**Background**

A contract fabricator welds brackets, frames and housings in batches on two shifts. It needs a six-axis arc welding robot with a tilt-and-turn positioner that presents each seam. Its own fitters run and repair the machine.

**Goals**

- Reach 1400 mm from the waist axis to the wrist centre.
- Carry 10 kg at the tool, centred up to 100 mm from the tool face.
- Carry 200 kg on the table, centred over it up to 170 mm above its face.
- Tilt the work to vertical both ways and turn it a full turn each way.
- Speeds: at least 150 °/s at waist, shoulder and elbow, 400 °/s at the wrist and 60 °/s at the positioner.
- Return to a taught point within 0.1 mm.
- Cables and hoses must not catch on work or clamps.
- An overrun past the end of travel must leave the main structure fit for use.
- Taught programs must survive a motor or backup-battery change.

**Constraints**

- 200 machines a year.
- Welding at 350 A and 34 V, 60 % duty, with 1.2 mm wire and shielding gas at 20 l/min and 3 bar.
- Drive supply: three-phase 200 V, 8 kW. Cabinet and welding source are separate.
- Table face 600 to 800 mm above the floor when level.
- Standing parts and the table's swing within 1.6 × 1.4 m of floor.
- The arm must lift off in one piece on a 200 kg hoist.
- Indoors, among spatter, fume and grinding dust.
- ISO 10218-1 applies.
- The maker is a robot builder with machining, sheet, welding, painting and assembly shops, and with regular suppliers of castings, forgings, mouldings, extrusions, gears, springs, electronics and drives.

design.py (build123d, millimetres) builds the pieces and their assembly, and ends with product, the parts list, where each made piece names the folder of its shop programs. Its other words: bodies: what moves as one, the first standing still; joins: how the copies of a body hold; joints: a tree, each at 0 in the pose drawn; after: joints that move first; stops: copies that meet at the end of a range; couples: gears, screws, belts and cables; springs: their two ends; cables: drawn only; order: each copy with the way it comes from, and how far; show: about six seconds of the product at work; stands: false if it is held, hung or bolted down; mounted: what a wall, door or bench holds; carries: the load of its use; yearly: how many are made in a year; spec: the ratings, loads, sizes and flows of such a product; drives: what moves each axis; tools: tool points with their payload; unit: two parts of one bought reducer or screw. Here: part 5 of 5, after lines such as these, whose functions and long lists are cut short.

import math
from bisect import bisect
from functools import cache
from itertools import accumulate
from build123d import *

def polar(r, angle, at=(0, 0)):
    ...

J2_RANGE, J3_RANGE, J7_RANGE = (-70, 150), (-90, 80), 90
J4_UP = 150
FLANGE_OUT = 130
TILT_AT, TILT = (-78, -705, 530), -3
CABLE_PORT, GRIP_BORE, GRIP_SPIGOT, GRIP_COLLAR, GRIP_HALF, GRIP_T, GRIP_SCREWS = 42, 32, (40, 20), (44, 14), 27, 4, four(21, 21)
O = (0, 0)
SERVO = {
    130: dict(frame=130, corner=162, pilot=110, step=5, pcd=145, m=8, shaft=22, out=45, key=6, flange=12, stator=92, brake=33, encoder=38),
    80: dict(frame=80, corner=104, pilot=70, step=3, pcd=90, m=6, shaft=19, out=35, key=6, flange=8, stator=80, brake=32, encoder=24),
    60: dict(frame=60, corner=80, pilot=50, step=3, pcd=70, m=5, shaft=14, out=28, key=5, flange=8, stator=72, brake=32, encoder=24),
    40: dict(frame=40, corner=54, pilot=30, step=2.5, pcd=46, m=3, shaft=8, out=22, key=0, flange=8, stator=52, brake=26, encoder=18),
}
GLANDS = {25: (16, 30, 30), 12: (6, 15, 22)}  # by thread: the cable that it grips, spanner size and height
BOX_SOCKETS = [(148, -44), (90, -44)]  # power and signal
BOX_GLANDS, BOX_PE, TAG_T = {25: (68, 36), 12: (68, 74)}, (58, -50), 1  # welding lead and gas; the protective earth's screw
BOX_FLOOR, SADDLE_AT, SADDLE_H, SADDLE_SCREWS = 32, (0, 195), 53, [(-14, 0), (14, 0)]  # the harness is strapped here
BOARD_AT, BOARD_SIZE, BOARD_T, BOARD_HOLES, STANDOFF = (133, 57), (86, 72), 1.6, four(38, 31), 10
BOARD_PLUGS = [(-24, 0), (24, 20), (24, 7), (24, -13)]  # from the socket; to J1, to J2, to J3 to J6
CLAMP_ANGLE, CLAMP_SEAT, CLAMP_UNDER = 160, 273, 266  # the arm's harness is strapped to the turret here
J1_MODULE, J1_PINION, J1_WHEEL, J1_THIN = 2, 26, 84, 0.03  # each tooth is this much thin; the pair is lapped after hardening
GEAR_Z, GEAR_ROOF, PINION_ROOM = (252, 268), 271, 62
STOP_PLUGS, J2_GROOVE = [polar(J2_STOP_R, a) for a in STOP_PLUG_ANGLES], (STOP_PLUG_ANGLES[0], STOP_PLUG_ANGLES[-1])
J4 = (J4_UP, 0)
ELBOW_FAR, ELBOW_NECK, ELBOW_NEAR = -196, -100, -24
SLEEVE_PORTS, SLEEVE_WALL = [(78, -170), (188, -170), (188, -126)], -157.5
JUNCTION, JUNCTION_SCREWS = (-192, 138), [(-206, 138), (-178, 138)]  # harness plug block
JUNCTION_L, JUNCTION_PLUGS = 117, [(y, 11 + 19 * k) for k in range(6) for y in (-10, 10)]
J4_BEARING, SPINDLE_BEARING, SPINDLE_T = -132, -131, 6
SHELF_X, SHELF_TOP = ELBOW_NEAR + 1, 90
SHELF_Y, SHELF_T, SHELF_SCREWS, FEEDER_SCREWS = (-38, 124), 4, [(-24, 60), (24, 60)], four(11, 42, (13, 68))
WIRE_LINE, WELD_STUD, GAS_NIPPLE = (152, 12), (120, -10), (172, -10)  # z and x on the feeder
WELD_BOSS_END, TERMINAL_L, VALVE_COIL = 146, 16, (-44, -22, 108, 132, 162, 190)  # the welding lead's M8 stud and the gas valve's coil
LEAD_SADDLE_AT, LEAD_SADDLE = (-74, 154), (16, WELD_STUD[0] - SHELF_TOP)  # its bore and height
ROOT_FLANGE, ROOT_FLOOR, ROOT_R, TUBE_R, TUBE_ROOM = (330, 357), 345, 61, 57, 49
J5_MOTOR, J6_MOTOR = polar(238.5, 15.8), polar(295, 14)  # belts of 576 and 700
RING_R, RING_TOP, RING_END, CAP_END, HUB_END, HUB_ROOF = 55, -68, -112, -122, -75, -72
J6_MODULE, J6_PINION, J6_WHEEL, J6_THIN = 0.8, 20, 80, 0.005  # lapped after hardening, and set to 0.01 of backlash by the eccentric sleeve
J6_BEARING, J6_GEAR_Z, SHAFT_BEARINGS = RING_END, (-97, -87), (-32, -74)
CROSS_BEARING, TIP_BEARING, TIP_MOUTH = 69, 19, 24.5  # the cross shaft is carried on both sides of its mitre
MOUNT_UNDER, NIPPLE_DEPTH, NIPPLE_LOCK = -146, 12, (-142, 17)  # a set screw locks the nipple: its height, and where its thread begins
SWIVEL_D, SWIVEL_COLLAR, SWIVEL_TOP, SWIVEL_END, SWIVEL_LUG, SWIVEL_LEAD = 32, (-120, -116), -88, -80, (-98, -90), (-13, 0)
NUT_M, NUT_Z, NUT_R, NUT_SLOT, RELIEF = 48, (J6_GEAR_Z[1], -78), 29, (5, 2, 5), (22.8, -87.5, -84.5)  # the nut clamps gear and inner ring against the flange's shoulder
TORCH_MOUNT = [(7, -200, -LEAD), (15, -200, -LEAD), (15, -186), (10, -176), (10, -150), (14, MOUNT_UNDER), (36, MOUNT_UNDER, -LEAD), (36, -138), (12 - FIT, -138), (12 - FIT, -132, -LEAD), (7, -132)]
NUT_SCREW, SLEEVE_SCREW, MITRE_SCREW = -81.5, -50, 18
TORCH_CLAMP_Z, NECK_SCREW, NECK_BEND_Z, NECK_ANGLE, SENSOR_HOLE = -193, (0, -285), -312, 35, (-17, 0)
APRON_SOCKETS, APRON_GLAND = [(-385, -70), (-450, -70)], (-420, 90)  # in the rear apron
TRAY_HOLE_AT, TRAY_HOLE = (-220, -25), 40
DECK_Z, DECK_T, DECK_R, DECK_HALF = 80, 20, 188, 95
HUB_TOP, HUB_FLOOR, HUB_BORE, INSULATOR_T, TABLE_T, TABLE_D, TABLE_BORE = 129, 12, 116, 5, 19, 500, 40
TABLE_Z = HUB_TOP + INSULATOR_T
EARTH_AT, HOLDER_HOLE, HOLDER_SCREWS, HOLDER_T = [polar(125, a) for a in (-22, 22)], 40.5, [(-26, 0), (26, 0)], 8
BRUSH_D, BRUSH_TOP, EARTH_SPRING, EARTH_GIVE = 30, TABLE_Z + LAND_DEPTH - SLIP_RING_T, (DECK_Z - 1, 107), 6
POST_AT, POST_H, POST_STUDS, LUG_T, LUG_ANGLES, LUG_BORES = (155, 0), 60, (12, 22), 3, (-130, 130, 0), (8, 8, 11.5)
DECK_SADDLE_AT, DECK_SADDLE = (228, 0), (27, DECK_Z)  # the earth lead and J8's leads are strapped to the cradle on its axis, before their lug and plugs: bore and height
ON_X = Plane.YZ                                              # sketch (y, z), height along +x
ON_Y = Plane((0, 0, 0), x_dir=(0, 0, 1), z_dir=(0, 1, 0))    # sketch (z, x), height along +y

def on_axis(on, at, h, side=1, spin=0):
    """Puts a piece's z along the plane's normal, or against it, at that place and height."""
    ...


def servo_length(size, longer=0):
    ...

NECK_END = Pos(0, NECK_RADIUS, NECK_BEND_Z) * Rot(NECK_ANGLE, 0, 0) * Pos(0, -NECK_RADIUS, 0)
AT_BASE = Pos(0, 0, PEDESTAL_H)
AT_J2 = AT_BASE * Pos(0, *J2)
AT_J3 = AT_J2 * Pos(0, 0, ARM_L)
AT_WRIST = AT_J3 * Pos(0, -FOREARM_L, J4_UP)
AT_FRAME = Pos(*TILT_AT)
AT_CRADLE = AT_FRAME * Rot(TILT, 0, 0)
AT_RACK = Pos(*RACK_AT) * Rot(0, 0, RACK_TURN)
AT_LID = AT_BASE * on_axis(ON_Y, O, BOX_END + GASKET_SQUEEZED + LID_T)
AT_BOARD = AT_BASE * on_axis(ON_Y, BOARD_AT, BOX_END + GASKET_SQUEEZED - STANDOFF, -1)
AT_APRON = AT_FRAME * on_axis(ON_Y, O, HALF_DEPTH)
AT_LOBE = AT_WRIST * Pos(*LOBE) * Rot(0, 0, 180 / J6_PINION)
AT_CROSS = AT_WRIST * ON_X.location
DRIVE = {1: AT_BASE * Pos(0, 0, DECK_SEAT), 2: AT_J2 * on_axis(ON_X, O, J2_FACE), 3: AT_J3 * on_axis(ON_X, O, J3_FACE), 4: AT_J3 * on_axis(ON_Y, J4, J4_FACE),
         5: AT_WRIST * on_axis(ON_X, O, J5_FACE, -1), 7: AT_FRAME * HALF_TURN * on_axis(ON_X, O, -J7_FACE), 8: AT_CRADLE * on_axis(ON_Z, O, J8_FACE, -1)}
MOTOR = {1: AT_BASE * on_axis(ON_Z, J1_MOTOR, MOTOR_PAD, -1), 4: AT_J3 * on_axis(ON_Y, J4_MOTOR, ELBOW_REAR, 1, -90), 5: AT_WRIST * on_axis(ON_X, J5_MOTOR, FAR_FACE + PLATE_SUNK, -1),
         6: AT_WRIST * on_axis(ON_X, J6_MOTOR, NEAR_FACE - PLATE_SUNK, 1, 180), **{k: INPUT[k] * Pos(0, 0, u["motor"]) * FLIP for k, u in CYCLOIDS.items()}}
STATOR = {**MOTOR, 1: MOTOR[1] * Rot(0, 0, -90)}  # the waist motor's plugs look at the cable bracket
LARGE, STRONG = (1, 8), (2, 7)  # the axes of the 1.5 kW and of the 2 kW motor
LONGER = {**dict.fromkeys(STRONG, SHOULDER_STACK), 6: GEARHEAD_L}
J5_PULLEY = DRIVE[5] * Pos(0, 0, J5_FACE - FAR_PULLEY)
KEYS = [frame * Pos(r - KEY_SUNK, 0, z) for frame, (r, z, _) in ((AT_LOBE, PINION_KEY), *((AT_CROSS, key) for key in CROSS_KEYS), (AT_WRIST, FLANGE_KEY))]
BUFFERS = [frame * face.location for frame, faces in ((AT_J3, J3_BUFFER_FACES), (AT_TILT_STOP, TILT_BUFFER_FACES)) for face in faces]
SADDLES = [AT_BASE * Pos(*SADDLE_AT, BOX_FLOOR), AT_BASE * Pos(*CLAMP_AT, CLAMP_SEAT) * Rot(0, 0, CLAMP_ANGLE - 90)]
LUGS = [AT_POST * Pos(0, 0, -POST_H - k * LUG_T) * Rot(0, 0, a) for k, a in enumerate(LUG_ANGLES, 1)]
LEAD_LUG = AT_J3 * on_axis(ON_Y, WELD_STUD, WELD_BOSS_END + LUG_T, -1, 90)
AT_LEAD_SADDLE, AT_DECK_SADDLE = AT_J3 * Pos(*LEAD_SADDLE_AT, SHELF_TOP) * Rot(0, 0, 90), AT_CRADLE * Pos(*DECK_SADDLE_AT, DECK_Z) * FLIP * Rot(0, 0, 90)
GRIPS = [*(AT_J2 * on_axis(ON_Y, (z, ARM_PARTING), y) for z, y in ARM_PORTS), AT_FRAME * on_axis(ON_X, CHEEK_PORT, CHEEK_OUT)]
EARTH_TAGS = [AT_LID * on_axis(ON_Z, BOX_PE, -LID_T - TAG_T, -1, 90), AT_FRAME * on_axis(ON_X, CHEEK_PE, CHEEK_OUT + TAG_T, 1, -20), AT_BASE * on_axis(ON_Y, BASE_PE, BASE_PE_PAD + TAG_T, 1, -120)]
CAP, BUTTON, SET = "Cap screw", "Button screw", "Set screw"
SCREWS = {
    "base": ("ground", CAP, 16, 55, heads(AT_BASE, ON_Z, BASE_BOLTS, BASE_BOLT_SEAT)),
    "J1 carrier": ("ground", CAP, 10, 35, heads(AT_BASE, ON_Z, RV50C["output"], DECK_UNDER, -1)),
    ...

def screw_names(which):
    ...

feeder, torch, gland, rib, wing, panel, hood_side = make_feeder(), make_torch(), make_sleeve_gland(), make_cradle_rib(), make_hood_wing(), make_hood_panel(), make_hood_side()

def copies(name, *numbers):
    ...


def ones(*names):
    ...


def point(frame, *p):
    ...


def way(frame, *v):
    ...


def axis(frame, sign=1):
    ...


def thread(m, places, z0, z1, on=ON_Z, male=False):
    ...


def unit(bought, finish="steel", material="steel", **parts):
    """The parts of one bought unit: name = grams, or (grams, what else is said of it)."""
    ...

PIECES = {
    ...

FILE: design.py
    **unit("four-roll wire feeder, 24 V 80 W, with gas valve 24 V 6 W", "black paint",
           Wire_feeder=(3300, {"threads": thread(5, FEEDER_SCREWS, SHELF_TOP, SHELF_TOP + 10) + thread(8, [WELD_STUD], WELD_BOSS_END, WELD_BOSS_END + TERMINAL_L, ON_Y, True)}), Feed_roll=(105, {"finish": "steel"}), Feeder_outlet=(85, {"finish": "brass"})),
    **unit("gas-cooled robot MIG torch 350 A with shock sensor, 35 degree neck", "brass", "brass", Shock_sensor=(190, {"finish": "chrome"}), Sensor_boot=(20, {"finish": "black rubber"}), Neck_clamp=(220, {"threads": thread(6, [NECK_SCREW], 15, 4, ON_X)}),
           Swan_neck=(150, {"finish": "black plastic"}), Nozzle_nut=33, Gas_nozzle=(55, {"finish": "grey paint"}), Contact_tip=(30, {"finish": "copper"})),
    **unit("rotary power joint for a robot torch cable, endless, M16: 350 A, gas, liner and two signal rings, insulated housing", "brass", "brass",
           Cable_nipple=(90, {"threads": thread(16, [O], TORCH_MOUNT[-1][1], TORCH_MOUNT[-1][1] - NIPPLE_DEPTH, male=True)}), Swivel_housing=(110, {"finish": "black plastic"})),
    **{"{} M{}x{}".format(*size): {"bought": "{} M{}x{}".format({CAP: "ISO4762", BUTTON: "ISO7380", SET: "ISO4026"}[size[0]], *size[1:]), "finish": "blackened steel"} for size in sorted({entry[1:4] for entry in SCREWS.values()})},
}
PIECES = {name.replace("O ring", "O-ring"): piece for name, piece in PIECES.items()}
PIECES["Tool flange"]["threads"], PIECES["Flange nut"]["threads"] = thread(NUT_M, [O], RELIEF[2], HUB_END, male=True), thread(NUT_M, [O], *NUT_Z)

MOTOR_NAME = {**{k: ("Large motor", n) for n, k in enumerate(LARGE, 1)}, **{k: ("Shoulder motor", n) for n, k in enumerate(STRONG, 1)}, 3: ("Elbow motor", 1), 4: ("Roll motor", 1), 5: ("Bend motor", 1), 6: ("Twist motor", 1)}


def motor(k, *parts):
    return ["{} {}-{}".format(MOTOR_NAME[k][0], part, MOTOR_NAME[k][1]) for part in parts or ("stator", "brake", "encoder")]


def rotor(k):
    return motor(k, "rotor")


TORCH = ones("Shock sensor", "Sensor boot", "Neck clamp", "Swan neck", "Nozzle nut", "Gas nozzle", "Contact tip")
FEEDER = ones("Wire feeder", "Feeder outlet") + copies("Feed roll", 1, 2, 3, 4)
HUB_WASHERS = {hub: copies(f"{hub} washer", *range(1, 10)) for hub in ("Shoulder", "Elbow")}
TABLE_FITTINGS = ("Table bush", "Table washer", "Table plug")
STOP_PLUG_COPIES = copies("Stop plug", *range(1, len(STOP_PLUGS) + 1))
LEAD_TERMINAL, EARTH_TERMINAL = (ones(f"{name} lug", f"Terminal washer-{k}", f"Conical washer-{k}", f"{name} nut") for k, name in enumerate(("Lead", "Earth"), 1))
BODIES = {
    "ground": ones("Base", "Pedestal foot"),
    "turret": ones("Turret", "Waist reducer case", "Waist O-ring", "Centre bearing outer", "Waist seal", "Cable bracket", "Shoulder cover", "Long zero plate", "Shoulder reducer case", "Shoulder O-ring", "Input seal",
                   "Harness saddle-2", "Shoulder stop") + motor(1) + motor(2),
    "J1 centre": ones("Centre gear", "Waist reducer sleeve", "Centre bearing inner"),
    "J1 rotor": rotor(1) + ones("Waist pinion"),
    "lower arm": ones("Lower arm", "Shoulder reducer carrier", "Elbow reducer carrier", "Short zero plate", "Shoulder cap", "Elbow cap") + STOP_PLUG_COPIES + copies("Harness grommet", 1, 2) + HUB_WASHERS["Shoulder"] + HUB_WASHERS["Elbow"],
    "J2 rotor": rotor(2) + ones("Shoulder reducer input"),
    "elbow": ones("Elbow", "Elbow reducer case", "Elbow O-ring", "Elbow seal", "Elbow lid", "Harness junction", *copies("Sleeve gland", 1, 2, 3), "Roll reducer case", "Nose ring", "Pulley bearing outer", "Belt plate", "Roll belt", "Belt lid", "Feeder shelf",
                  "Lead saddle", *LEAD_TERMINAL, *copies("Buffer", 1, 2)) + FEEDER + motor(3) + motor(4),
    "J3 rotor": rotor(3) + ones("Elbow reducer input"),
    "J4 wave": ones("Hollow pulley", "Roll reducer wave", "Pulley bearing inner", "Spindle bearing outer"),
    "J4 rotor": rotor(4) + ones("Roll pulley"),
    "forearm": ones("Forearm", "Roll reducer output", "Cable tube", "Spindle bearing inner", "Near arm cover", "Far arm cover", "Motor plate", "Motor plate-2", "Bend belt", "Twist belt", "Bend reducer case", "Trunnion bearing outer") + motor(5) + motor(6),
    "J5 wave": ones("Bend reducer wave", "Bend pulley"),
    "J5 rotor": rotor(5) + ones("Motor pulley-1"),
    "J6 rotor": rotor(6) + ones("Twist pulley-1"),
    "wrist": ones("Wrist", "Bend reducer output", "Wrist trunnion", "Trunnion bearing inner", "Bearing sleeve", "End cap", "Wrist cap", "Flange seal", "Flange bearing outer",
                  "Eccentric sleeve", "Cross bearing outer", "Tip bearing outer", "Cable guide", "Swivel housing") + copies("Pinion bearing outer", 1, 2),
    "J6 cross shaft": ones("Cross shaft", "Mitre gear-2", "Mitre shim-2", "Cross pulley", "Cross bearing inner", "Tip bearing inner") + copies("Shaft key", 2, 3),
    "J6 pinion": ones("Pinion shaft", "Mitre gear-1", "Mitre shim-1", "Shaft key-1") + copies("Pinion bearing inner", 1, 2),
    "flange": ones("Tool flange", "Flange gear", "Flange key", "Flange nut", "Flange bearing inner", "Torch insulator", "Torch mount", "Cable nipple", "Sensor grommet", *copies("Torch dowel", 1, 2))
              + copies("Torch bush", 1, 2, 3, 4) + copies("Torch washer", 1, 2, 3, 4) + TORCH,
    "cradle": ones("Cradle deck", "Drive disc", "Idler disc", "Tilt trunnion", "Idler bearing inner", "Tilt reducer carrier", "Positioner reducer case", "Motor adapter", "Positioner O-ring", "Input seal-3",
                   "Earth post", "Deck saddle", *EARTH_TERMINAL) + copies("Hood spacer", 1, 2, 3, 4)
              + [c for name in ("Cradle rib", "Hood side", "Hood panel", "Hood wing", "Earth holder", "Earth spring", "Braid lug") for c in copies(name, 1, 2)] + motor(8),
    **{f"earth brush {k}": copies("Earth brush", k) for k in (1, 2)},
    "J7 rotor": rotor(7) + ones("Tilt reducer input"),
    "table": ones("Table", "Table hub", "Table insulator", "Slip ring", "Positioner reducer carrier") + copies("Table dowel", 1, 2) + [c for name in TABLE_FITTINGS for c in copies(name, *range(1, 7))],
    "J8 rotor": rotor(8) + ones("Positioner reducer input"),
}
for which, entry in SCREWS.items():
    BODIES[entry[0]] += screw_names(which)


def hinge(name, on, moves, frame, span=None, sign=1):
    return {"name": name, "type": "hinge", "on": on, "moves": moves, "at": point(frame, 0, 0, 0), "axis": axis(frame, sign), **({"range": span} if span else {})}


def joined(how, first, *others):
    return [[*ones(first, other), how] for other in others]


def put(names, direction=None, travel=60, **words):
    return {"put": ones(*names) if isinstance(names, list) else ones(names), **({"from": list(direction), "travel": travel} if direction else {}), **words}


def drive_in(which, *path):
    """The steps that drive a set of screws: one for each direction, or one along the path."""
    if path:
        return [put(screw_names(which), path=[list(p) for p in path])]
    steps = {}
    for name, place in zip(screw_names(which), SCREWS[which][4]):
        steps.setdefault(tuple(round(v, 5) + 0 for v in axis(place)), []).append(name)
    return [put(names, direction, SCREWS[which][3] + 2) for direction, names in steps.items()]


def group(name, *steps):
    return {"group": name, "steps": flat(steps)}


def flat(steps):
    return [s for step in steps for s in (step if isinstance(step, list) else [step])]


def rings(name, k=1):
    return [f"{name} inner-{k}", f"{name} outer-{k}"]


def geared_motor(k, gear_name, screw):
    return group(f"J{k} motor", put(motor(k) + rotor(k)), put(gear_name, axis(MOTOR[k]), 60), drive_in(screw))


def plated_motor(k, plate_name, pulley):
    return group(f"J{k} motor", put(motor(k) + rotor(k)), put(plate_name, axis(MOTOR[k]), 40), drive_in(f"J{k} motor"), put(pulley, axis(MOTOR[k]), 30), drive_in(f"J{k} pulley"))


def sealed_reducer(k, name):
    return group(f"J{k} reducer", put([f"{name} reducer case", f"{name} reducer carrier"]), put(f"{name} O-ring", axis(DRIVE[k]), 30))


def earthed(k, direction, screw):
    return [*(put(name, direction, 20) for name in (f"Lock washer-{2 * k - 1}", f"Earth tag-{k}", f"Lock washer-{2 * k}")), *drive_in(screw)]


def keyed(k, name):
    return put(name, way(KEYS[k], 1, 0, 0), 5)


def buffered(*numbers):
    return [put(f"Buffer-{k}", axis(BUFFERS[k - 1]), 12) for k in numbers]


def positioner_drive(k, name, adapter):
    out, path = axis(DRIVE[k]), UNDER_CRADLE if k == 8 else ()
    return [sealed_reducer(k, name), put(f"@J{k} reducer", out, 130), group(f"J{k} adapter", put(adapter), drive_in(f"J{k} grease")),
            put(f"@J{k} adapter", out, 130), *drive_in(f"J{k} case", *path),
            put(f"Input seal-{k - 5}", out, 60), geared_motor(k, f"{name} reducer input", f"J{k} input"), put(f"@J{k} motor", out, 110), *drive_in(f"J{k} motor", *path)]


def earth_brush(k):
    return [group(f"brush {k}", put(f"Earth holder-{k}"), put(f"Earth spring-{k}", TABLE_UP, 80), put(f"Earth brush-{k}", TABLE_UP, 60)), put(f"@brush {k}", path=UNDER_CRADLE)]


UP, DOWN, NEAR, FAR, FRONT, REAR = (0, 0, 1), (0, 0, -1), (1, 0, 0), (-1, 0, 0), (0, -1, 0), (0, 1, 0)
TABLE_UP, TABLE_DOWN = axis(AT_CRADLE), axis(AT_CRADLE, -1)
UNDER_CRADLE, UNDER_RIB = [way(AT_CRADLE, 0, 0, -200), [0, -500, 0]], [way(AT_CRADLE, 0, 0, -120), way(AT_CRADLE, 0, -400, 0)]
ORDER = flat([
    # pedestal and floor frame, welded
    put("Pedestal foot"), put("Column", UP), put(copies("Gusset", 1, 2, 3, 4), UP, 550), put("Pedestal top", UP), put(copies("Base dowel", 1, 2), UP, 30),
    group("floor frame", put("Frame rail-1"), put("Frame tie-1", UP), put(copies("Frame leg", 1, 2, 3), DOWN), put("Frame tie-2", DOWN), put("Frame rail-2", UP), put("Frame post-1", DOWN), put("Frame post-2", UP),
          put("Rail end-1", way(AT_RACK, *FRONT)), put("Rail end-2", way(AT_RACK, *REAR)), put("Post cap", UP, 20)), put("@floor frame", UP, 600),
    # base and waist
    group("waist", put(["Waist reducer case", "Waist reducer carrier", "Waist reducer sleeve"]), put("Waist O-ring", UP), put("Centre gear", UP), put(rings("Centre bearing"), UP), put("Turret", UP, 80), drive_in("J1 case"),
          put("Harness saddle-2", UP, 20), drive_in("turret saddle")),
    group("waist tube", put("Waist tube"), put("Tube O-ring", UP, 140)),
    group("arm base", put("Base"), put("Carrier O-ring", UP, 100), put("Stop pin", UP), drive_in("stop pin"), put("Stop sleeve", UP),
          put("@waist", UP, 100), drive_in("J1 carrier"), put("@waist tube", DOWN, 320), drive_in("J1 tube"), drive_in("box plugs"),
          put("Harness saddle", path=[[0, 0, 25], [0, 250, 0]]), drive_in("saddle"), earthed(3, REAR, "base earth")),
    put("@arm base", UP), drive_in("base"), put("Waist seal", UP, 300),
    geared_motor(1, "Waist pinion", "J1 pinion"), put("@J1 motor", UP, 80), drive_in("J1 motor"), drive_in("J1 grease"), put("Cable bracket", NEAR, 120), drive_in("bracket"),
    # shoulder and lower arm
    sealed_reducer(2, "Shoulder"), put("@J2 reducer", FAR, 130), put("Shoulder stop", FAR), drive_in("J2 case"), drive_in("shoulder stop"), put("Input seal-1", NEAR, 130),
    geared_motor(2, "Shoulder reducer input", "J2 input"), put("@J2 motor", NEAR, 180), drive_in("J2 motor"), drive_in("J2 grease"), put("Shoulder cover", NEAR, 100), drive_in("shoulder cover"),
    group("lower arm", put("Lower arm"), put(STOP_PLUG_COPIES, NEAR, 50)),
    put("@lower arm", FAR, 80), put(HUB_WASHERS["Shoulder"], FAR, 90), drive_in("J2 carrier"), put(copies("Harness grommet", 1, 2), REAR, 30), drive_in("arm bushes"), put("Shoulder cap", FAR), drive_in("shoulder cap"),
    put(["Long zero plate", "Short zero plate"], FRONT), drive_in("long zero plate"), drive_in("short zero plate"),
    # elbow
    group("elbow", put("Elbow"), buffered(1, 2), drive_in("elbow stud"), sealed_reducer(3, "Elbow"), put("@J3 reducer", FAR, 160), drive_in("J3 case"), put("Elbow seal", NEAR, 100),
          geared_motor(3, "Elbow reducer input", "J3 input"), put("@J3 motor", NEAR, 160), drive_in("J3 motor"), drive_in("J3 grease"), put(copies("Sleeve gland", 1, 2, 3), REAR, 50),
          group("J4 reducer", put("Hollow pulley"), put(rings("Spindle bearing"), REAR), put(rings("Pulley bearing"), FRONT, 80), put(["Roll reducer case", "Roll reducer output", "Roll reducer wave"], FRONT), drive_in("hollow pulley")),
          put("@J4 reducer", FRONT, 150), put("Nose ring", FRONT), drive_in("J4 case"),
          plated_motor(4, "Belt plate", "Roll pulley"), put("@J4 motor", REAR, 200), drive_in("belt plate"), put("Roll belt", in_place="wound"), put("Belt lid", REAR), drive_in("belt lid")),
    put("@elbow", NEAR, 120), put(HUB_WASHERS["Elbow"], FAR, 80), drive_in("J3 carrier"), put("Elbow cap", FAR), drive_in("elbow cap"),
    # forearm
    put("Cable tube", FRONT, 200), put("Forearm", FRONT), drive_in("J4 output", (0, -150, 0), (0, 0, -200)),
    put("Wrist", FRONT, 130), put(["Bend reducer case", "Bend reducer output", "Bend reducer wave"], FAR), drive_in("J5 case"), drive_in("J5 output"), put("Bend pulley", FAR), drive_in("wave pulley"),
    # wrist
    put(rings("Tip bearing"), NEAR, 80),
    group("pinion shaft", put("Eccentric sleeve"), put(rings("Pinion bearing", 2), UP), put("Bearing sleeve", UP), put(rings("Pinion bearing", 1), UP), put("Pinion shaft", DOWN, 80),
          put("Mitre shim-1", UP, 30), keyed(0, "Shaft key-1"), put("Mitre gear-1", UP), drive_in("upright mitre")),
    put("@pinion shaft", UP, 160), drive_in("sleeve"), put("End cap", UP),
    group("trunnion", put("Wrist trunnion"), put(rings("Trunnion bearing"), FAR), put(rings("Cross bearing"), FAR), put("Cross shaft", FAR),
          put("Mitre shim-2", FAR), keyed(1, "Shaft key-2"), put("Mitre gear-2", FAR), drive_in("cross mitre"), keyed(2, "Shaft key-3")),
    put("@trunnion", NEAR, 80), drive_in("trunnion"), put("Cross pulley", NEAR), drive_in("cross pulley"),
    group("flange", put("Wrist cap"), put("Flange seal", DOWN), put("Tool flange", DOWN, 80), put(rings("Flange bearing"), UP), keyed(3, "Flange key"), put("Flange gear", UP),
          put("Flange nut", UP, 30), drive_in("flange nut"), put("Torch dowel-1", DOWN, 10)),
    put("Cable guide", DOWN), put("@flange", DOWN), drive_in("wrist cap"),
    plated_motor(5, "Motor plate-1", "Motor pulley-1"), put("@J5 motor", FAR, 140), drive_in("J5 plate"), plated_motor(6, "Motor plate-2", "Twist pulley-1"), put("@J6 motor", NEAR, 160), drive_in("J6 plate"),
    put(["Bend belt", "Twist belt"], in_place="wound"), put("Near arm cover", NEAR), drive_in("near arm cover"), put("Far arm cover", FAR), drive_in("far arm cover"),
    # harness lids, feeder and torch
    group("elbow lid", put("Elbow lid"), put("Harness junction", NEAR), drive_in("junction")), put("@elbow lid", FAR), drive_in("elbow lid"),
    group("connector plate", put("Connector plate"), put(["Power socket-1", "Socket-1"], REAR), drive_in("box sockets"), put(["Lead gland-1", "Hose gland"], REAR, 20), earthed(1, FRONT, "box earth"),
          put(copies("Standoff", 1, 2, 3, 4), FRONT, 20), put("Battery board", FRONT), drive_in("board")),
    put("Box gasket", REAR), put("@connector plate", REAR), drive_in("box lid"), put("Hatch gasket", UP), put("Hatch lid", UP), drive_in("hatch"),
    group("feeder", put("Feeder shelf"), put(FEEDER, UP), drive_in("feeder"), put("Lead saddle", UP), drive_in("lead saddle")), put("@feeder", NEAR, 240), drive_in("shelf"), [put(name, REAR, 30) for name in LEAD_TERMINAL],
    group("torch mount", put("Torch mount"), put("Torch dowel-2", UP, 20), put("Torch insulator", UP, 20), put(["Cable nipple", "Swivel housing"], UP, 20), drive_in("nipple lock")),
    put("@torch mount", DOWN, 70), put("Sensor grommet", DOWN, 80),
    put(copies("Torch bush", 1, 2, 3, 4), DOWN, 80), put(copies("Torch washer", 1, 2, 3, 4), DOWN, 80), drive_in("torch mount"), put(TORCH, DOWN), drive_in("torch clamp"), drive_in("neck clamp"),
    # positioner: frame and cradle are welded first
    group("positioner frame", put("Sole plate"), put(["Drive cheek", "Idler cheek"], UP), put("Tray", FRONT, 450), put("Front apron", FRONT), put("Rear apron", REAR)),
    group("cradle", put("Cradle deck"), put(copies("Cradle rib", 1, 2), TABLE_DOWN), put("Drive disc", FAR), put("Idler disc", NEAR)),
    group("positioner", put("@positioner frame"), put("Tray grommet", UP, 20), put("Harness grommet-3", NEAR, 30), drive_in("cheek bush"),
          group("tilt stop", put("Tilt stop"), buffered(3, 4)), put("@tilt stop", FAR), drive_in("tilt stop"), put("@cradle", UP, 300),
          positioner_drive(7, "Tilt", "Tilt adapter"), drive_in("J7 carrier", (120, 0, 0), (0, 0, -120), (0, -500, 0)),
          put("Tilt trunnion", NEAR, 80), drive_in("tilt trunnion"), put(rings("Idler bearing"), NEAR), put("Idler housing", NEAR), drive_in("idler"),
          positioner_drive(8, "Positioner", "Motor adapter"), put("Table hub", TABLE_UP, 80), drive_in("J8 carrier"), put(copies("Table dowel", 1, 2), TABLE_UP, 30),
          earth_brush(1), earth_brush(2), drive_in("earth holders", *UNDER_CRADLE), [put(name, path=UNDER_RIB) for name in ("Earth post", "Braid lug-1", "Braid lug-2", *EARTH_TERMINAL)],
          put("Deck saddle", path=UNDER_RIB), drive_in("deck saddle"),
          put("Table insulator", TABLE_UP), group("table", put("Table"), put("Slip ring", TABLE_DOWN), drive_in("slip ring")), put("@table", TABLE_UP),
          [put(copies(name, *range(1, 7)), TABLE_UP, 30) for name in TABLE_FITTINGS[:2]], drive_in("table"), put(copies("Table plug", *range(1, 7)), TABLE_UP, 10),
          put(copies("Hood spacer", 1, 2), way(AT_CRADLE, 0, -1, 0)), group("hood", put("Hood side-1"), put("Hood side-2", FAR), put("Hood panel-1", way(AT_CRADLE, 0, -1, 0)), put("Hood wing-1", NEAR), put("Hood wing-2", FAR)),
          put("@hood", path=[way(AT_CRADLE, 0, 0, -110), way(AT_CRADLE, 0, -400, 0)]), drive_in("hood"),
          put(copies("Hood spacer", 3, 4), way(AT_CRADLE, 0, 1, 0)), put("Hood panel-2", way(AT_CRADLE, 0, 1, 0), 150), drive_in("hood panels"),
          put(["Power socket-2", "Socket-2"], REAR), drive_in("apron sockets"), put("Lead gland-2", REAR, 30), earthed(2, NEAR, "cheek earth"),
          group("near cover", put("Near rim"), put("Near band", NEAR), put("Near panel", NEAR)), put("@near cover", NEAR, 110), drive_in("near cover"),
          group("far cover", put("Far rim"), put("Far band", FAR), put("Far panel", FAR)), put("@far cover", FAR, 260), drive_in("far cover")),
    put("@positioner", FRONT, 900),
])


def on(body, frame, *points):
    """Stations of a cable on one body: a point, or a point and the cable's direction there."""
    return [(body, Vector(point(frame, *p[:3])), Vector(way(frame, *p[3:])).normalized() if p[3:] else None) for p in points]


def aimed(route):
    chords = [(b[1] - a[1]).normalized() for a, b in zip(route, route[1:])]
    return [(body, at, to or (before + after).normalized()) for (body, at, to), before, after in zip(route, chords[:1] + chords, chords + chords[-1:])]


def beside(route, u, v, across=(1, 0, 0)):
    """The route of a cable that lies u and v off the middle of a bundle."""
    out, side = [], Vector(across)
    for body, at, to in aimed(route):
        side = (side - to * side.dot(to)).normalized()
        out.append((body, at + side * u + to.cross(side) * v, to))
    return out


def cable(d, *routes, finish="black rubber"):
    return {"d": d, "finish": finish, "through": [[body, [round(v, 1) for v in at], [round(v, 3) for v in to]] for body, at, to in aimed(sum(routes, []))]}


def plug(k, body, size, lead, *coming):
    """The last station of a motor's power lead (0) or encoder lead (1)."""
    s = SERVO[size]
    end = -servo_length(size, LONGER.get(k, 0))
    at = ((-14, 16)[lead], 60, end + s["encoder"] - 14) if size == 130 else ((-0.16, 0.16)[lead] * size, 0.49 * size, end + 3)
    return on(body, STATOR[k], (*at, *(coming or (0, -1, 0))))


def from_socket(k, x, z):
    return on("ground", AT_LID * Pos(*BOX_SOCKETS[k]), (z, x, -14, 0, 0, -1))


def from_board(k):
    return on("ground", AT_BOARD, (*BOARD_PLUGS[k], BOARD_T + 8, 0, 0, 1))


def from_gland(frame, m):
    return on("ground", frame, (0, 0, GLANDS[m][2] + 4, 0, 0, -1), (0, 0, -25, 0, 0, -1))


def to_tag(k):
    return on("ground", EARTH_TAGS[k], (18, 0, 3, -1, 0, 0))


def junction(k, side):
    """A plug of the block in the elbow: side -1 takes the trunks, +1 the leads; either runs upward."""
    y, x = JUNCTION_PLUGS[k]
    return on("elbow", AT_J3, (ELBOW_FAR + x, JUNCTION[0] + y, JUNCTION[1] + 14 * side, 0, 0, 1))


def from_lug(body, lug, bore):
    return on(body, lug, (40, 0, 0.5 - bore / 2, 1, 0, 0))


def in_bush(body, k, sign):
    """The straight run through a harness bush; sign +1 leads out by its collar."""
    return on(body, GRIPS[k], *[(0, 0, z, 0, 0, sign) for z in (GRIP_T - GRIP_SPIGOT[1], GRIP_T)[::sign]])


def in_saddle(body, frame, high, sign):
    return on(body, frame, *[(0, 8 * k * sign, high, 0, sign, 0) for k in (-1, 1)])


def backward(route):
    return [(body, at, -to) for body, at, to in route[::-1]]


def gland(k, u, v, way_y=1):
    z, x = SLEEVE_PORTS[k]
    return on("elbow", AT_J3, *[(x + u, SLEEVE_WALL + y, z + v, 0, way_y, 0) for y in (-7, 28)[::way_y]])


# The harness rises through the waist tube, where it twists, is strapped to the turret, and is clamped where it enters the lower arm and where it leaves it.
# Each bow between two clamps is longer than its joint's range asks: 745 for 717 over J2; over J3, 440 for 417 in the trunks and 535 for 495 in the welding lead
WAIST_WAY = on("ground", AT_BASE, (*SADDLE_AT, BOX_FLOOR + SADDLE_H, 0, -1, 0), (0, 70, 80, 0, -1, 0), (0, 0, 150, 0, 0, 1), (0, 0, 230, 0, 0, 1)) + on("turret", AT_BASE, (0, 0, 304, 0, 0, 1))
TURRET_WAY = on("turret", AT_BASE * Rot(0, 0, CLAMP_ANGLE), (21, 0, 343, 1, 0, 1), (60, 0, 359, 1, 0, 0), (98, 0, 342.5, 1, 0, -1)) + on("turret", SADDLES[1], (0, 0, SADDLE_H, 0, 1, 0))
LOOP_WAY = on("turret", AT_BASE, (-199, 94, 331), (-237, 176, 364), (-229, 263, 462), (-203, 218, 594))
ARM_WAY = (beside(WAIST_WAY, -5.5, 0) + TURRET_WAY + LOOP_WAY + in_bush("lower arm", 0, -1) + on("lower arm", AT_J2, (-173, -12, 174), (-178, -4, 300, 0, 0, 1), (-184, -19, 429)) + in_bush("lower arm", 1, 1))
SLEEVE_WAY = on("lower arm", AT_J3, (-210, 112, -112), (-250, 90, -57)) + on("elbow", AT_J3, (-230, 47, 16), (-196, -45, 68))
FEEDER_WAY = on("lower arm", AT_J3, (-182, 105, -116), (-279, 175, -67)) + on("elbow", AT_J3, (-295, 232, 44), (-201, 202, 120))
ROLL_WAY = on("elbow", AT_J3, (0, -76, J4_UP, 0, -1, 0)) + on("forearm", AT_WRIST, (0, ROOT_FLOOR, 0, 0, -1, 0))
# The torch cable bows in the forearm and takes the outside of the wrist's bend: it is 693 long, where the straight wrist asks 676
TORCH_WAY = on("forearm", AT_WRIST, (3, 227, -19, 0, -1, 0), (-2, 76, 36, 0, -1, 0), (-2, 22, 14, 0, -1, -1)) + on("wrist", AT_WRIST, (0, 0, -42, 0, 0, -1))
SENSOR_WAY = aimed(on("flange", AT_WRIST, (*SENSOR_HOLE, SWIVEL_COLLAR[0], 0, 0, -1), (*SENSOR_HOLE, -147, 0, 0, -1), (-30, 0, -174), (-44, 0, -198), (-38, 0, -221), (-41, 0, -246), (-32, 0, -272), (-15, 0, -284, 1, 0, -0.3)))
TILT_WAY = on("ground", AT_FRAME, (-130, 60, -420), (*TRAY_HOLE_AT, -306, -0.1, -0.1, 1), (-290, -25, -183, -1, 0, 0.3))
TURN_WAY = (on("ground", AT_FRAME, (123, 75, -395), (204, 16, -383)) + in_bush("ground", 2, 1) + on("ground", AT_FRAME, (358, 0, -314, 0, 0, 1), (361, 0, -65, 0, 0, 1))
            + on("cradle", AT_CRADLE, (296, 0, 0, -1, 0, 0)) + in_saddle("cradle", AT_DECK_SADDLE, DECK_SADDLE[1], 1))
BLUE_HOSE, GREY_CONDUIT, GREEN_YELLOW = "#1f7fe0 plastic", "grey plastic", "#8fb820 plastic"

# Rails, all from the cabinet and the welding source, through the sockets on the base and on the positioner's rear apron:
#   drives 3 x 200 V: J2 and J7 12 A rated and 36 A peak, J1 and J8 9 and 27 A, on 2.5 mm2 and the power sockets' 40 A poles; J3 4.5 and 14 A on 1 mm2 and J4 2.7 and 8 A on 0.5 mm2, on 16 A poles;
#     J5 and J6 1.3 and 4 A on 0.5 mm2 and 10 A poles. J3 to J6 pass the elbow's 20 A plug block, where each lead has a plug of its own.
#     One drive for each motor, which limits its current and trips on overload; the fuses are in the cabinet.
#     Each motor's lead has an earth core; the base's casting, its connector plate and the positioner's frame each have an earth wire of their own, on bare metal.
#   24 V 5 A: the eight brakes, each from its drive's brake relay, in the motor's power lead, with one return pole for each socket; the torch's shock sensor. 24 V 5 A: the wire feeder's motor, in the power trunk.
#   24 V 0.25 A, switched by the welding source: the gas valve, by a pair of its own through the signal socket, the battery board (J1 pins 17 and 18 to J4 pins 15 and 16), the signal trunk, the plug block and the valve's lead.
#   5 V 1.5 A: the encoders, from their drives' feedback ports; the arm's six pass the battery board, whose 3.6 V cell keeps their counts; those of J7 and J8 have the cabinet's.
#     The cell is changed through the hatch, with nothing unplugged; the board's 0.47 F capacitor keeps the counts for five minutes meanwhile.
#   Welding 350 A at 34 V, 60 % duty, on 70 mm2 with silicone insulation for 180 C: plus by the welding lead, the feeder, the torch cable and its rotary joint to the contact tip;
#     minus from the table by the slip ring, two brushes, their braids and the earth lead.
#   The stop button and the shock sensor open the cabinet's safety relay: its two contactors cut the drives, and the brakes close.
#   Gas, 20 l/min at 3 bar: by the blue hose to the feeder's valve, then in the torch cable to the nozzle. The feeder is insulated from its foot; its wire comes from a drum beside the cell, which is left out.
# Each lead is a sleeved bundle of thin-walled cores, strapped to saddles and clamped in bushes and glands on both sides of each joint that it crosses; it is drawn as one round cable
CABLES = [
    # signal socket to the battery board
    cable(9, from_socket(1, 0, 0), on("ground", AT_BASE, (-30, 335, 88), (15, 318, 95)), backward(from_board(0))),
    # J1, up the cable bracket, and J2: power with brake, and encoder; a bow in each power lead lets the connector plate stand 40 off for wiring
    cable(10, from_socket(0, 24, 0), on("ground", AT_BASE, (6, 318, 170), (39, 275, 130)), beside(WAIST_WAY, 8.3, 11.8), on("turret", AT_BASE, (44, 16, 346, 1, 0.1, 0), (92, 52, 344), (88, 90, 368), (92, 98, 403, 0, 0, 1)), plug(1, "turret", 130, 0)),
    cable(6, from_board(1), beside(WAIST_WAY, 14, 4), on("turret", AT_BASE, (46, 6, 336, 1, 0.1, 0), (98, 42, 336), (84, 76, 372), (104, 96, 406), (92, 120, 430)), plug(1, "turret", 130, 1)),
    cable(10, from_socket(0, 0, 0), on("ground", AT_BASE, (-44, 326, 106), (-32, 274, 46)), beside(WAIST_WAY, 9, -11.3), on("turret", AT_BASE, (18, -24, 352), (26, -62, 370, 0.3, -1, -0.2), (55, -98, 338), (92, -108, 345)), plug(2, "turret", 130, 0)),
    cable(6, from_board(2), beside(WAIST_WAY, 15.8, -4), on("turret", AT_BASE, (26, -20, 358), (35, -62, 374, 0.3, -1, -0.1), (68, -83, 363), (108, -88, 368)), plug(2, "turret", 130, 1)),
    # trunks to the elbow, at last in a sleeve: power and brakes of J3 to J6 with the feeder's supply; their encoders with the shock sensor and the gas valve
    cable(12, from_socket(0, -24, 0), on("ground", AT_BASE, (-68, 314, 180), (-60, 290, 178)), beside(ARM_WAY + SLEEVE_WAY, 0, 8), gland(0, 2.5, 2.5, -1), junction(0, -1)),
    cable(7, from_board(3), on("ground", AT_BASE, (37, 313, 120), (0, 253, 89)), beside(ARM_WAY + SLEEVE_WAY, -9.5, 3), gland(0, -5, -4, -1), junction(1, -1)),
    cable(29, aimed(ARM_WAY + SLEEVE_WAY + gland(0, 0, 0, -1)[:1])[-len(SLEEVE_WAY):]),
    # welding lead and gas hose to the feeder
    cable(16, from_gland(AT_LID * Pos(*BOX_GLANDS[25]), 25), beside(ARM_WAY + FEEDER_WAY, 0, -6.3), in_saddle("elbow", AT_LEAD_SADDLE, LEAD_SADDLE[1], -1), backward(from_lug("elbow", LEAD_LUG, LUG_BORES[2]))),
    cable(6, from_gland(AT_LID * Pos(*BOX_GLANDS[12]), 12), beside(ARM_WAY + FEEDER_WAY, 9.5, 4),
          on("elbow", AT_J3, (-128, 195, 102), (-31, 189, 73), (50, 215, 88), (62, 246, 132), (15, 215, 166), (GAS_NIPPLE[1], 148, GAS_NIPPLE[0], 0, -1, 0)), finish=BLUE_HOSE),
    # from the plug block: J3, the feeder's motor, its gas valve, J4, J5 and J6
    *[cable(d, junction(2 * k, 1), gland(1, 4 * u, -3), on("elbow", AT_J3, (-150 + 6 * u, -70, 160), (-112 + 6 * u, 0, 122 - 4 * u), (-70, 80 + 4 * u, 72 - 2 * u), (-20, 90 + 4 * u, 34), (32, 52 + 7 * u, 47), (86, 4 + 13 * u, 60)), plug(3, "elbow", 80, k, 0, -1, -0.8))
      for k, (d, u) in enumerate(((6, -1), (5, 1)))],
    cable(6, junction(1, 1), gland(1, 0, 4.5), on("elbow", AT_J3, (-165, -40, 175), (-145, 45, 148), (-96, 70, 140, 1, 0, 0))),
    cable(4, junction(10, 1), gland(1, -6, 4), on("elbow", AT_J3, (-166, -40, 190), (-120, 70, 186), (VALVE_COIL[0], sum(VALVE_COIL[2:4]) / 2, sum(VALVE_COIL[4:]) / 2, 1, 0, 0))),
    *[cable(5, junction(8 + k, 1), gland(2, 2.7 * u, 6), on("elbow", AT_J3, (-100, -88 - 3 * u, 196), (-20, -66 - 3 * u, 198), (70 - 3 * u, -64 - 2 * u, 204), (106 - 4 * u, -98, 207), (108 - 7 * u, -160, 189), (108 - 9.6 * u, -214, 193)),
            plug(4, "elbow", 60, k, 0, -1, -0.8)) for k, u in enumerate((-1, 1))],
    *[cable(4.5, junction(6 + k, 1), gland(2, 2.5 * u + 5, -1), on("elbow", AT_J3, (-95, -62 - 3 * u, 180), (-35, -42 - 3 * u, 168)), beside(ROLL_WAY, 3 * u + 7, 13),
            on("forearm", AT_WRIST, (20 + 3 * u, 275, 10), (30, J5_MOTOR[0] + 8 + 6.4 * u, 26)), plug(5, "forearm", 40, k)) for k, u in enumerate((-1, 1))],
    *[cable(4.5, junction(4 + k, 1), gland(2, 2.5 * u - 5, -1), on("elbow", AT_J3, (-105, -55 - 3 * u, 170), (-45, -40 - 3 * u, 158)), beside(ROLL_WAY, 3 * u - 9, 11),
            on("forearm", AT_WRIST, (-20, 310 - 4 * u, 17), (-35, J6_MOTOR[0] - 6.4 * u, 39)), plug(6, "forearm", 40, k, 0, -0.7, -1)) for k, u in enumerate((-1, 1))],
    # torch cable, with wire liner and gas, and the shock sensor's lead, as far as the rotary joint; from there the lead goes on in a sheath to the neck clamp
    cable(20, on("elbow", AT_J3, (WIRE_LINE[1], -24, WIRE_LINE[0], 0, -1, 0)), beside(ROLL_WAY, 7, -1), TORCH_WAY, on("wrist", AT_WRIST, (0, 0, SWIVEL_END, 0, 0, -1))),
    cable(4, junction(3, 1), gland(2, 0, -6.5), on("elbow", AT_J3, (-105, -58, 160), (-45, -42, 146)), beside(ROLL_WAY, -14, -4), beside(TORCH_WAY, *SWIVEL_LEAD), on("wrist", AT_WRIST, (*SWIVEL_LEAD, SWIVEL_TOP, 0, 0, -1))),
    cable(4, SENSOR_WAY),
    cable(6, SENSOR_WAY[3:]),
    # positioner: J7 and J8, the earth lead, the brushes' braids, and the conduit under the cradle
    *[cable(d, on("ground", AT_APRON, (*APRON_SOCKETS[k], -14, 0, 0, -1)), beside(TILT_WAY, 0, 9 * k - 3.5, (0, 1, 0)), on("ground", AT_FRAME, (-410, -35 - 25 * k, -150), (-490, -75 - 14 * k, -95 + 25 * k)), plug(7, "ground", 130, k)) for k, d in enumerate((10, 6))],
    *[cable(d, on("ground", AT_APRON, (APRON_SOCKETS[k][0], APRON_SOCKETS[k][1] + 25, -14, 0, 0, -1)), beside(TURN_WAY, *lies, (0, 1, 0)),
            on("cradle", AT_CRADLE, (150, 24 + 10 * k, -10), (84 - 14 * k, 64 + 12 * k, -17 - 11 * k), (68 - 16 * k, 74 + 16 * k, -90)), plug(8, "cradle", 130, k)) for k, (d, lies) in enumerate(((10, (1, 8)), (6, (9, 4.5))))],
    cable(16, from_gland(AT_APRON * Pos(*APRON_GLAND), 25), beside(TURN_WAY, 0, -5.25, (0, 1, 0)), backward(from_lug("cradle", LUGS[2], LUG_BORES[2]))),

    *[cable(8, from_lug("cradle", LUGS[k], LUG_BORES[k]), on("cradle", AT_CRADLE, (*polar(6, LUG_ANGLES[k], at), 40, 0, 0, 1), (*at, DECK_Z - HOLDER_T, 0, 0, 1)), on(f"earth brush {k + 1}", AT_CRADLE, (*at, EARTH_SPRING[1], 0, 0, 1)), finish="copper") for k, at in enumerate(EARTH_AT)],
    cable(24, TILT_WAY[1:], finish=GREY_CONDUIT),
    # protective earth, from each power socket
    cable(5, from_socket(0, -36, 0), on("ground", AT_LID, (120, -92, -40), (72, -94, -18)), to_tag(0), finish=GREEN_YELLOW),
    cable(5, from_socket(0, -36, 6), on("ground", AT_BASE, (-66, 290, 150), (-30, 205, 140)), to_tag(2), finish=GREEN_YELLOW),
    cable(5, on("ground", AT_APRON, (APRON_SOCKETS[0][0], APRON_SOCKETS[0][1] - 25, -14, 0, 0, -1)), beside(TURN_WAY[:4], -9, 6, (0, 1, 0)), on("ground", AT_FRAME, (367, -40, -451), (303, -58, -424)), to_tag(1), finish=GREEN_YELLOW),
]

product = {
    "name": "Six-axis arc welding robot, 1400 mm and 10 kg, with a two-axis positioner",
    "yearly": 200,
    "pieces": PIECES,
    "bodies": BODIES,
    "joins": [
        # MAG fillet welds on plate and tube, TIG on the covers
        *joined("weld", "Column", "Pedestal foot", "Pedestal top", *copies("Gusset", 1, 2, 3, 4)), *joined("weld", "Pedestal foot", *copies("Gusset", 1, 2, 3, 4)),
        *joined("weld", "Frame rail-1", "Frame tie-1", *copies("Frame leg", 1, 2), *copies("Rail end", 1, 2)), *joined("weld", "Frame leg-3", "Frame tie-1", "Frame rail-2"),
        *joined("weld", "Frame tie-2", "Frame leg-2", "Frame rail-2", "Frame post-1"), *joined("weld", "Frame rail-2", "Frame post-2"),
        *[j for c in ("Drive cheek", "Idler cheek") for j in joined("weld", c, "Sole plate", "Front apron", "Rear apron", "Tray")], *joined("weld", "Sole plate", "Front apron", "Rear apron"),
        *joined("weld", "Cradle deck", "Drive disc", "Idler disc", *copies("Cradle rib", 1, 2)), *[j for c in copies("Cradle rib", 1, 2) for j in joined("weld", c, "Drive disc", "Idler disc")],
        *joined("weld", "Near band", "Near rim", "Near panel"), *joined("weld", "Far band", "Far rim", "Far panel"), *joined("weld", "Hood side-1", "Hood side-2", "Hood panel-1", "Hood wing-1"), *joined("weld", "Hood side-2", "Hood panel-1", "Hood wing-2"),
        # bearing rings, each against a shoulder, dowels, seals and bushes; where a second bearing locates the shaft, the other ring floats
        *joined("press", "Pedestal top", *copies("Base dowel", 1, 2)), *joined("press", "Turret", "Waist seal", "Input seal-1"), *joined("press", "Waist reducer sleeve", "Centre bearing inner"),
        *joined("press", "Elbow", "Elbow seal"), *joined("press", "Hollow pulley", "Pulley bearing inner", "Spindle bearing outer"),
        *joined("press", "Wrist trunnion", "Trunnion bearing inner", "Cross bearing outer"), *joined("press", "Cross shaft", "Cross bearing inner"),
        *joined("press", "Pinion shaft", *copies("Pinion bearing inner", 1, 2)), *joined("press", "Eccentric sleeve", *copies("Pinion bearing outer", 1, 2)),
        *joined("press", "Wrist", "End cap", "Tip bearing outer", "Cable guide"), *joined("press", "Wrist cap", "Flange seal"), *joined("press", "Tool flange", "Flange bearing inner", "Torch dowel-1"),
        *joined("press", "Tilt adapter", "Input seal-2"), *joined("press", "Motor adapter", "Input seal-3"),
        *joined("press", "Tilt trunnion", "Idler bearing inner"), *joined("press", "Torch mount", "Sensor grommet", "Torch dowel-2"),
        *joined("press", "Table hub", *copies("Table dowel", 1, 2)), *joined("press", "Table", *copies("Table plug", *range(1, 7))),
        *joined("press", "Lower arm", *STOP_PLUG_COPIES), *joined("press", "Stop pin", "Stop sleeve"), *joined("press", "Frame post-2", "Post cap"),
    ],
    "joints": [
        # The last 25 degrees of J2 need the waist turned away from the positioner, and the forearm raised off the pedestal's foot
        hinge("J1", "ground", "turret", DRIVE[1], [-170, 170]), {**hinge("J2", "turret", "lower arm", DRIVE[2], list(J2_RANGE)), "after": {"J1": -90, "J3": -60}}, hinge("J3", "lower arm", "elbow", DRIVE[3], list(J3_RANGE)),
        hinge("J4", "elbow", "forearm", DRIVE[4], [-150, 150]), hinge("J5", "forearm", "wrist", AT_CROSS, [-210, 30]), hinge("J6", "wrist", "flange", AT_WRIST * Pos(0, 0, J6_BEARING), [-360, 360]),
        hinge("J7", "ground", "cradle", AT_FRAME * ON_X.location, [-J7_RANGE - TILT, J7_RANGE - TILT]), hinge("J8", "cradle", "table", DRIVE[8], [-360, 360], -1),
        hinge("J1 centre", "turret", "J1 centre", AT_BASE * Pos(0, 0, GEAR_ROOF)), hinge("J1 rotor", "turret", "J1 rotor", MOTOR[1], sign=-1),
        hinge("J2 rotor", "turret", "J2 rotor", MOTOR[2], sign=-1), hinge("J3 rotor", "elbow", "J3 rotor", MOTOR[3], sign=-1),
        hinge("J4 wave", "elbow", "J4 wave", AT_J3 * on_axis(ON_Y, J4, J4_BEARING)), hinge("J4 rotor", "elbow", "J4 rotor", MOTOR[4]),
        hinge("J5 wave", "forearm", "J5 wave", J5_PULLEY, sign=-1), hinge("J5 rotor", "forearm", "J5 rotor", MOTOR[5], sign=-1),
        hinge("J6 pinion", "wrist", "J6 pinion", AT_LOBE * Pos(0, 0, SLEEVE_SCREW)), hinge("J6 cross shaft", "wrist", "J6 cross shaft", AT_CROSS * Pos(0, 0, CROSS_BEARING + 4)), hinge("J6 rotor", "forearm", "J6 rotor", MOTOR[6]),
        hinge("J7 rotor", "ground", "J7 rotor", MOTOR[7]), hinge("J8 rotor", "cradle", "J8 rotor", MOTOR[8]),
        *[{"name": f"earth brush {k}", "type": "slide", "on": "cradle", "moves": f"earth brush {k}", "at": point(AT_CRADLE, *p, EARTH_SPRING[1]), "axis": TABLE_UP, "range": [-EARTH_GIVE, 0]} for k, p in enumerate(EARTH_AT, 1)],
    ],
    "stops": [{"joint": f"earth brush {k}", "at": at, "between": ones(f"Earth brush-{k}", other)} for k in (1, 2) for at, other in ((-EARTH_GIVE, f"Earth holder-{k}"), (0, "Slip ring"))],
    "springs": [{"copy": f"Earth spring-{k}", "from": ["cradle", point(AT_CRADLE, *p, EARTH_SPRING[0])], "to": [f"earth brush {k}", point(AT_CRADLE, *p, EARTH_SPRING[1])]} for k, p in enumerate(EARTH_AT, 1)],
    "couples": [
        {"follows": "J1 centre", "drive": "J1", "ratio": -32.54, "between": ones("Waist reducer sleeve", "Waist reducer carrier"), "unit": True},
        {"follows": "J1 rotor", "drive": "J1 centre", "ratio": -J1_WHEEL / J1_PINION, "between": ones("Waist pinion", "Centre gear")},
        {"follows": "J2 rotor", "drive": "J2", "ratio": 105, "between": ones("Shoulder reducer input", "Shoulder reducer carrier"), "unit": True},
        {"follows": "J3 rotor", "drive": "J3", "ratio": -107.66, "between": ones("Elbow reducer input", "Elbow reducer carrier"), "unit": True},
        {"follows": "J4 wave", "drive": "J4", "ratio": -30, "between": ones("Roll reducer wave", "Roll reducer output"), "unit": True},
        {"follows": "J4 rotor", "drive": "J4 wave", "between": ones("Roll pulley", "Hollow pulley"), "belt": "Roll belt-1"},
        {"follows": "J5 wave", "drive": "J5", "ratio": -80, "between": ones("Bend reducer wave", "Bend reducer output"), "unit": True},
        {"follows": "J5 rotor", "drive": "J5 wave", "between": ones("Motor pulley-1", "Bend pulley"), "belt": "Bend belt-1"},
        {"follows": "J6 pinion", "drive": "J6", "ratio": -J6_WHEEL / J6_PINION, "between": ones("Pinion shaft", "Flange gear")},
        {"follows": "J6 cross shaft", "drive": "J6 pinion", "ratio": 1, "between": copies("Mitre gear", 2, 1)},
        # The belt passes J5, so the controller adds J5's angle to this motor's; the couple follows J6 alone
        {"follows": "J6 rotor", "drive": "J6 cross shaft", "between": ones("Twist pulley", "Cross pulley"), "belt": "Twist belt-1"},
        *[{"follows": f"J{k} rotor", "drive": f"J{k}", "ratio": ratio, "between": ones(f"{name} reducer input", f"{name} reducer carrier"), "unit": True} for k, name, ratio in ((7, "Tilt", 141), (8, "Positioner", 126))],
    ],
    # Rated and peak torque: the motor's, times ratio and efficiency, or the reducer's or belt's where that is less
    "drives": [{"joint": f"J{k}", "by": motor(k, "stator", "rotor"), "rated": rated, "peak": peak, "speed": speed, "brake": True, **({"with": "J5"} if k == 6 else {})}
               for k, rated, peak, speed in ((1, 400, 1200, 175), (2, 495, 1237, 175), (3, 205, 612, 210), (4, 30, 48, 450), (5, 28, 56, 450), (6, 11, 22, 630), (7, 720, 1960, 70), (8, 412, 1029, 70))],
    # The ratings hold with the load's centre up to 100 from the tool flange, and up to 170 above the table
    "tools": [{"on": "Tool flange-1", "at": point(AT_WRIST, 0, 0, -FLANGE_OUT), "payload_kg": 10}, {"on": "Table-1", "at": point(AT_CRADLE, 0, 0, TABLE_Z + TABLE_T), "payload_kg": 200}],
    "cables": CABLES,
    "order": ORDER,
    "show": [
        {"move": {"J1": -40, "J2": -10, "J4": 60, "J7": 3}, "seconds": 1},
        {"move": {"J1": -6, "J2": 20, "J3": 25, "J4": 0, "J5": -45, "J7": 35}, "seconds": 1.5},
        {"move": {"J8": 360, "J6": 60}, "seconds": 2.5, "steady": True},
        {"move": {"J1": 20, "J2": -5, "J3": -15, "J4": -45, "J5": -70, "J6": -120, "J7": -30}, "seconds": 1.2},
        {"move": {"J1": 0, "J2": 0, "J3": 0, "J4": 0, "J5": 0, "J6": 0, "J7": 0}, "seconds": 1},
    ],
    "carries": [{"on": ["Table-1"], "newtons": 2000}, {"on": ["Tool flange-1"], "newtons": 100}],
    "stands": False,
    # The pedestal and the positioner are anchored; the floor frame only stands there
    "mounted": ones("Pedestal foot", "Sole plate", "Frame post") + copies("Frame leg", 1, 2, 3),
    "spec": {"grams": 542000, "volts": 200, "watts": 8000,
             "flows": [{"of": "argon", "bar": 0.2, "in": point(AT_WRIST, 0, 0, SWIVEL_END - 4), "out": point(AT_WRIST * NECK_END, 5.5, 0, -106), "bore": 3}]},
}
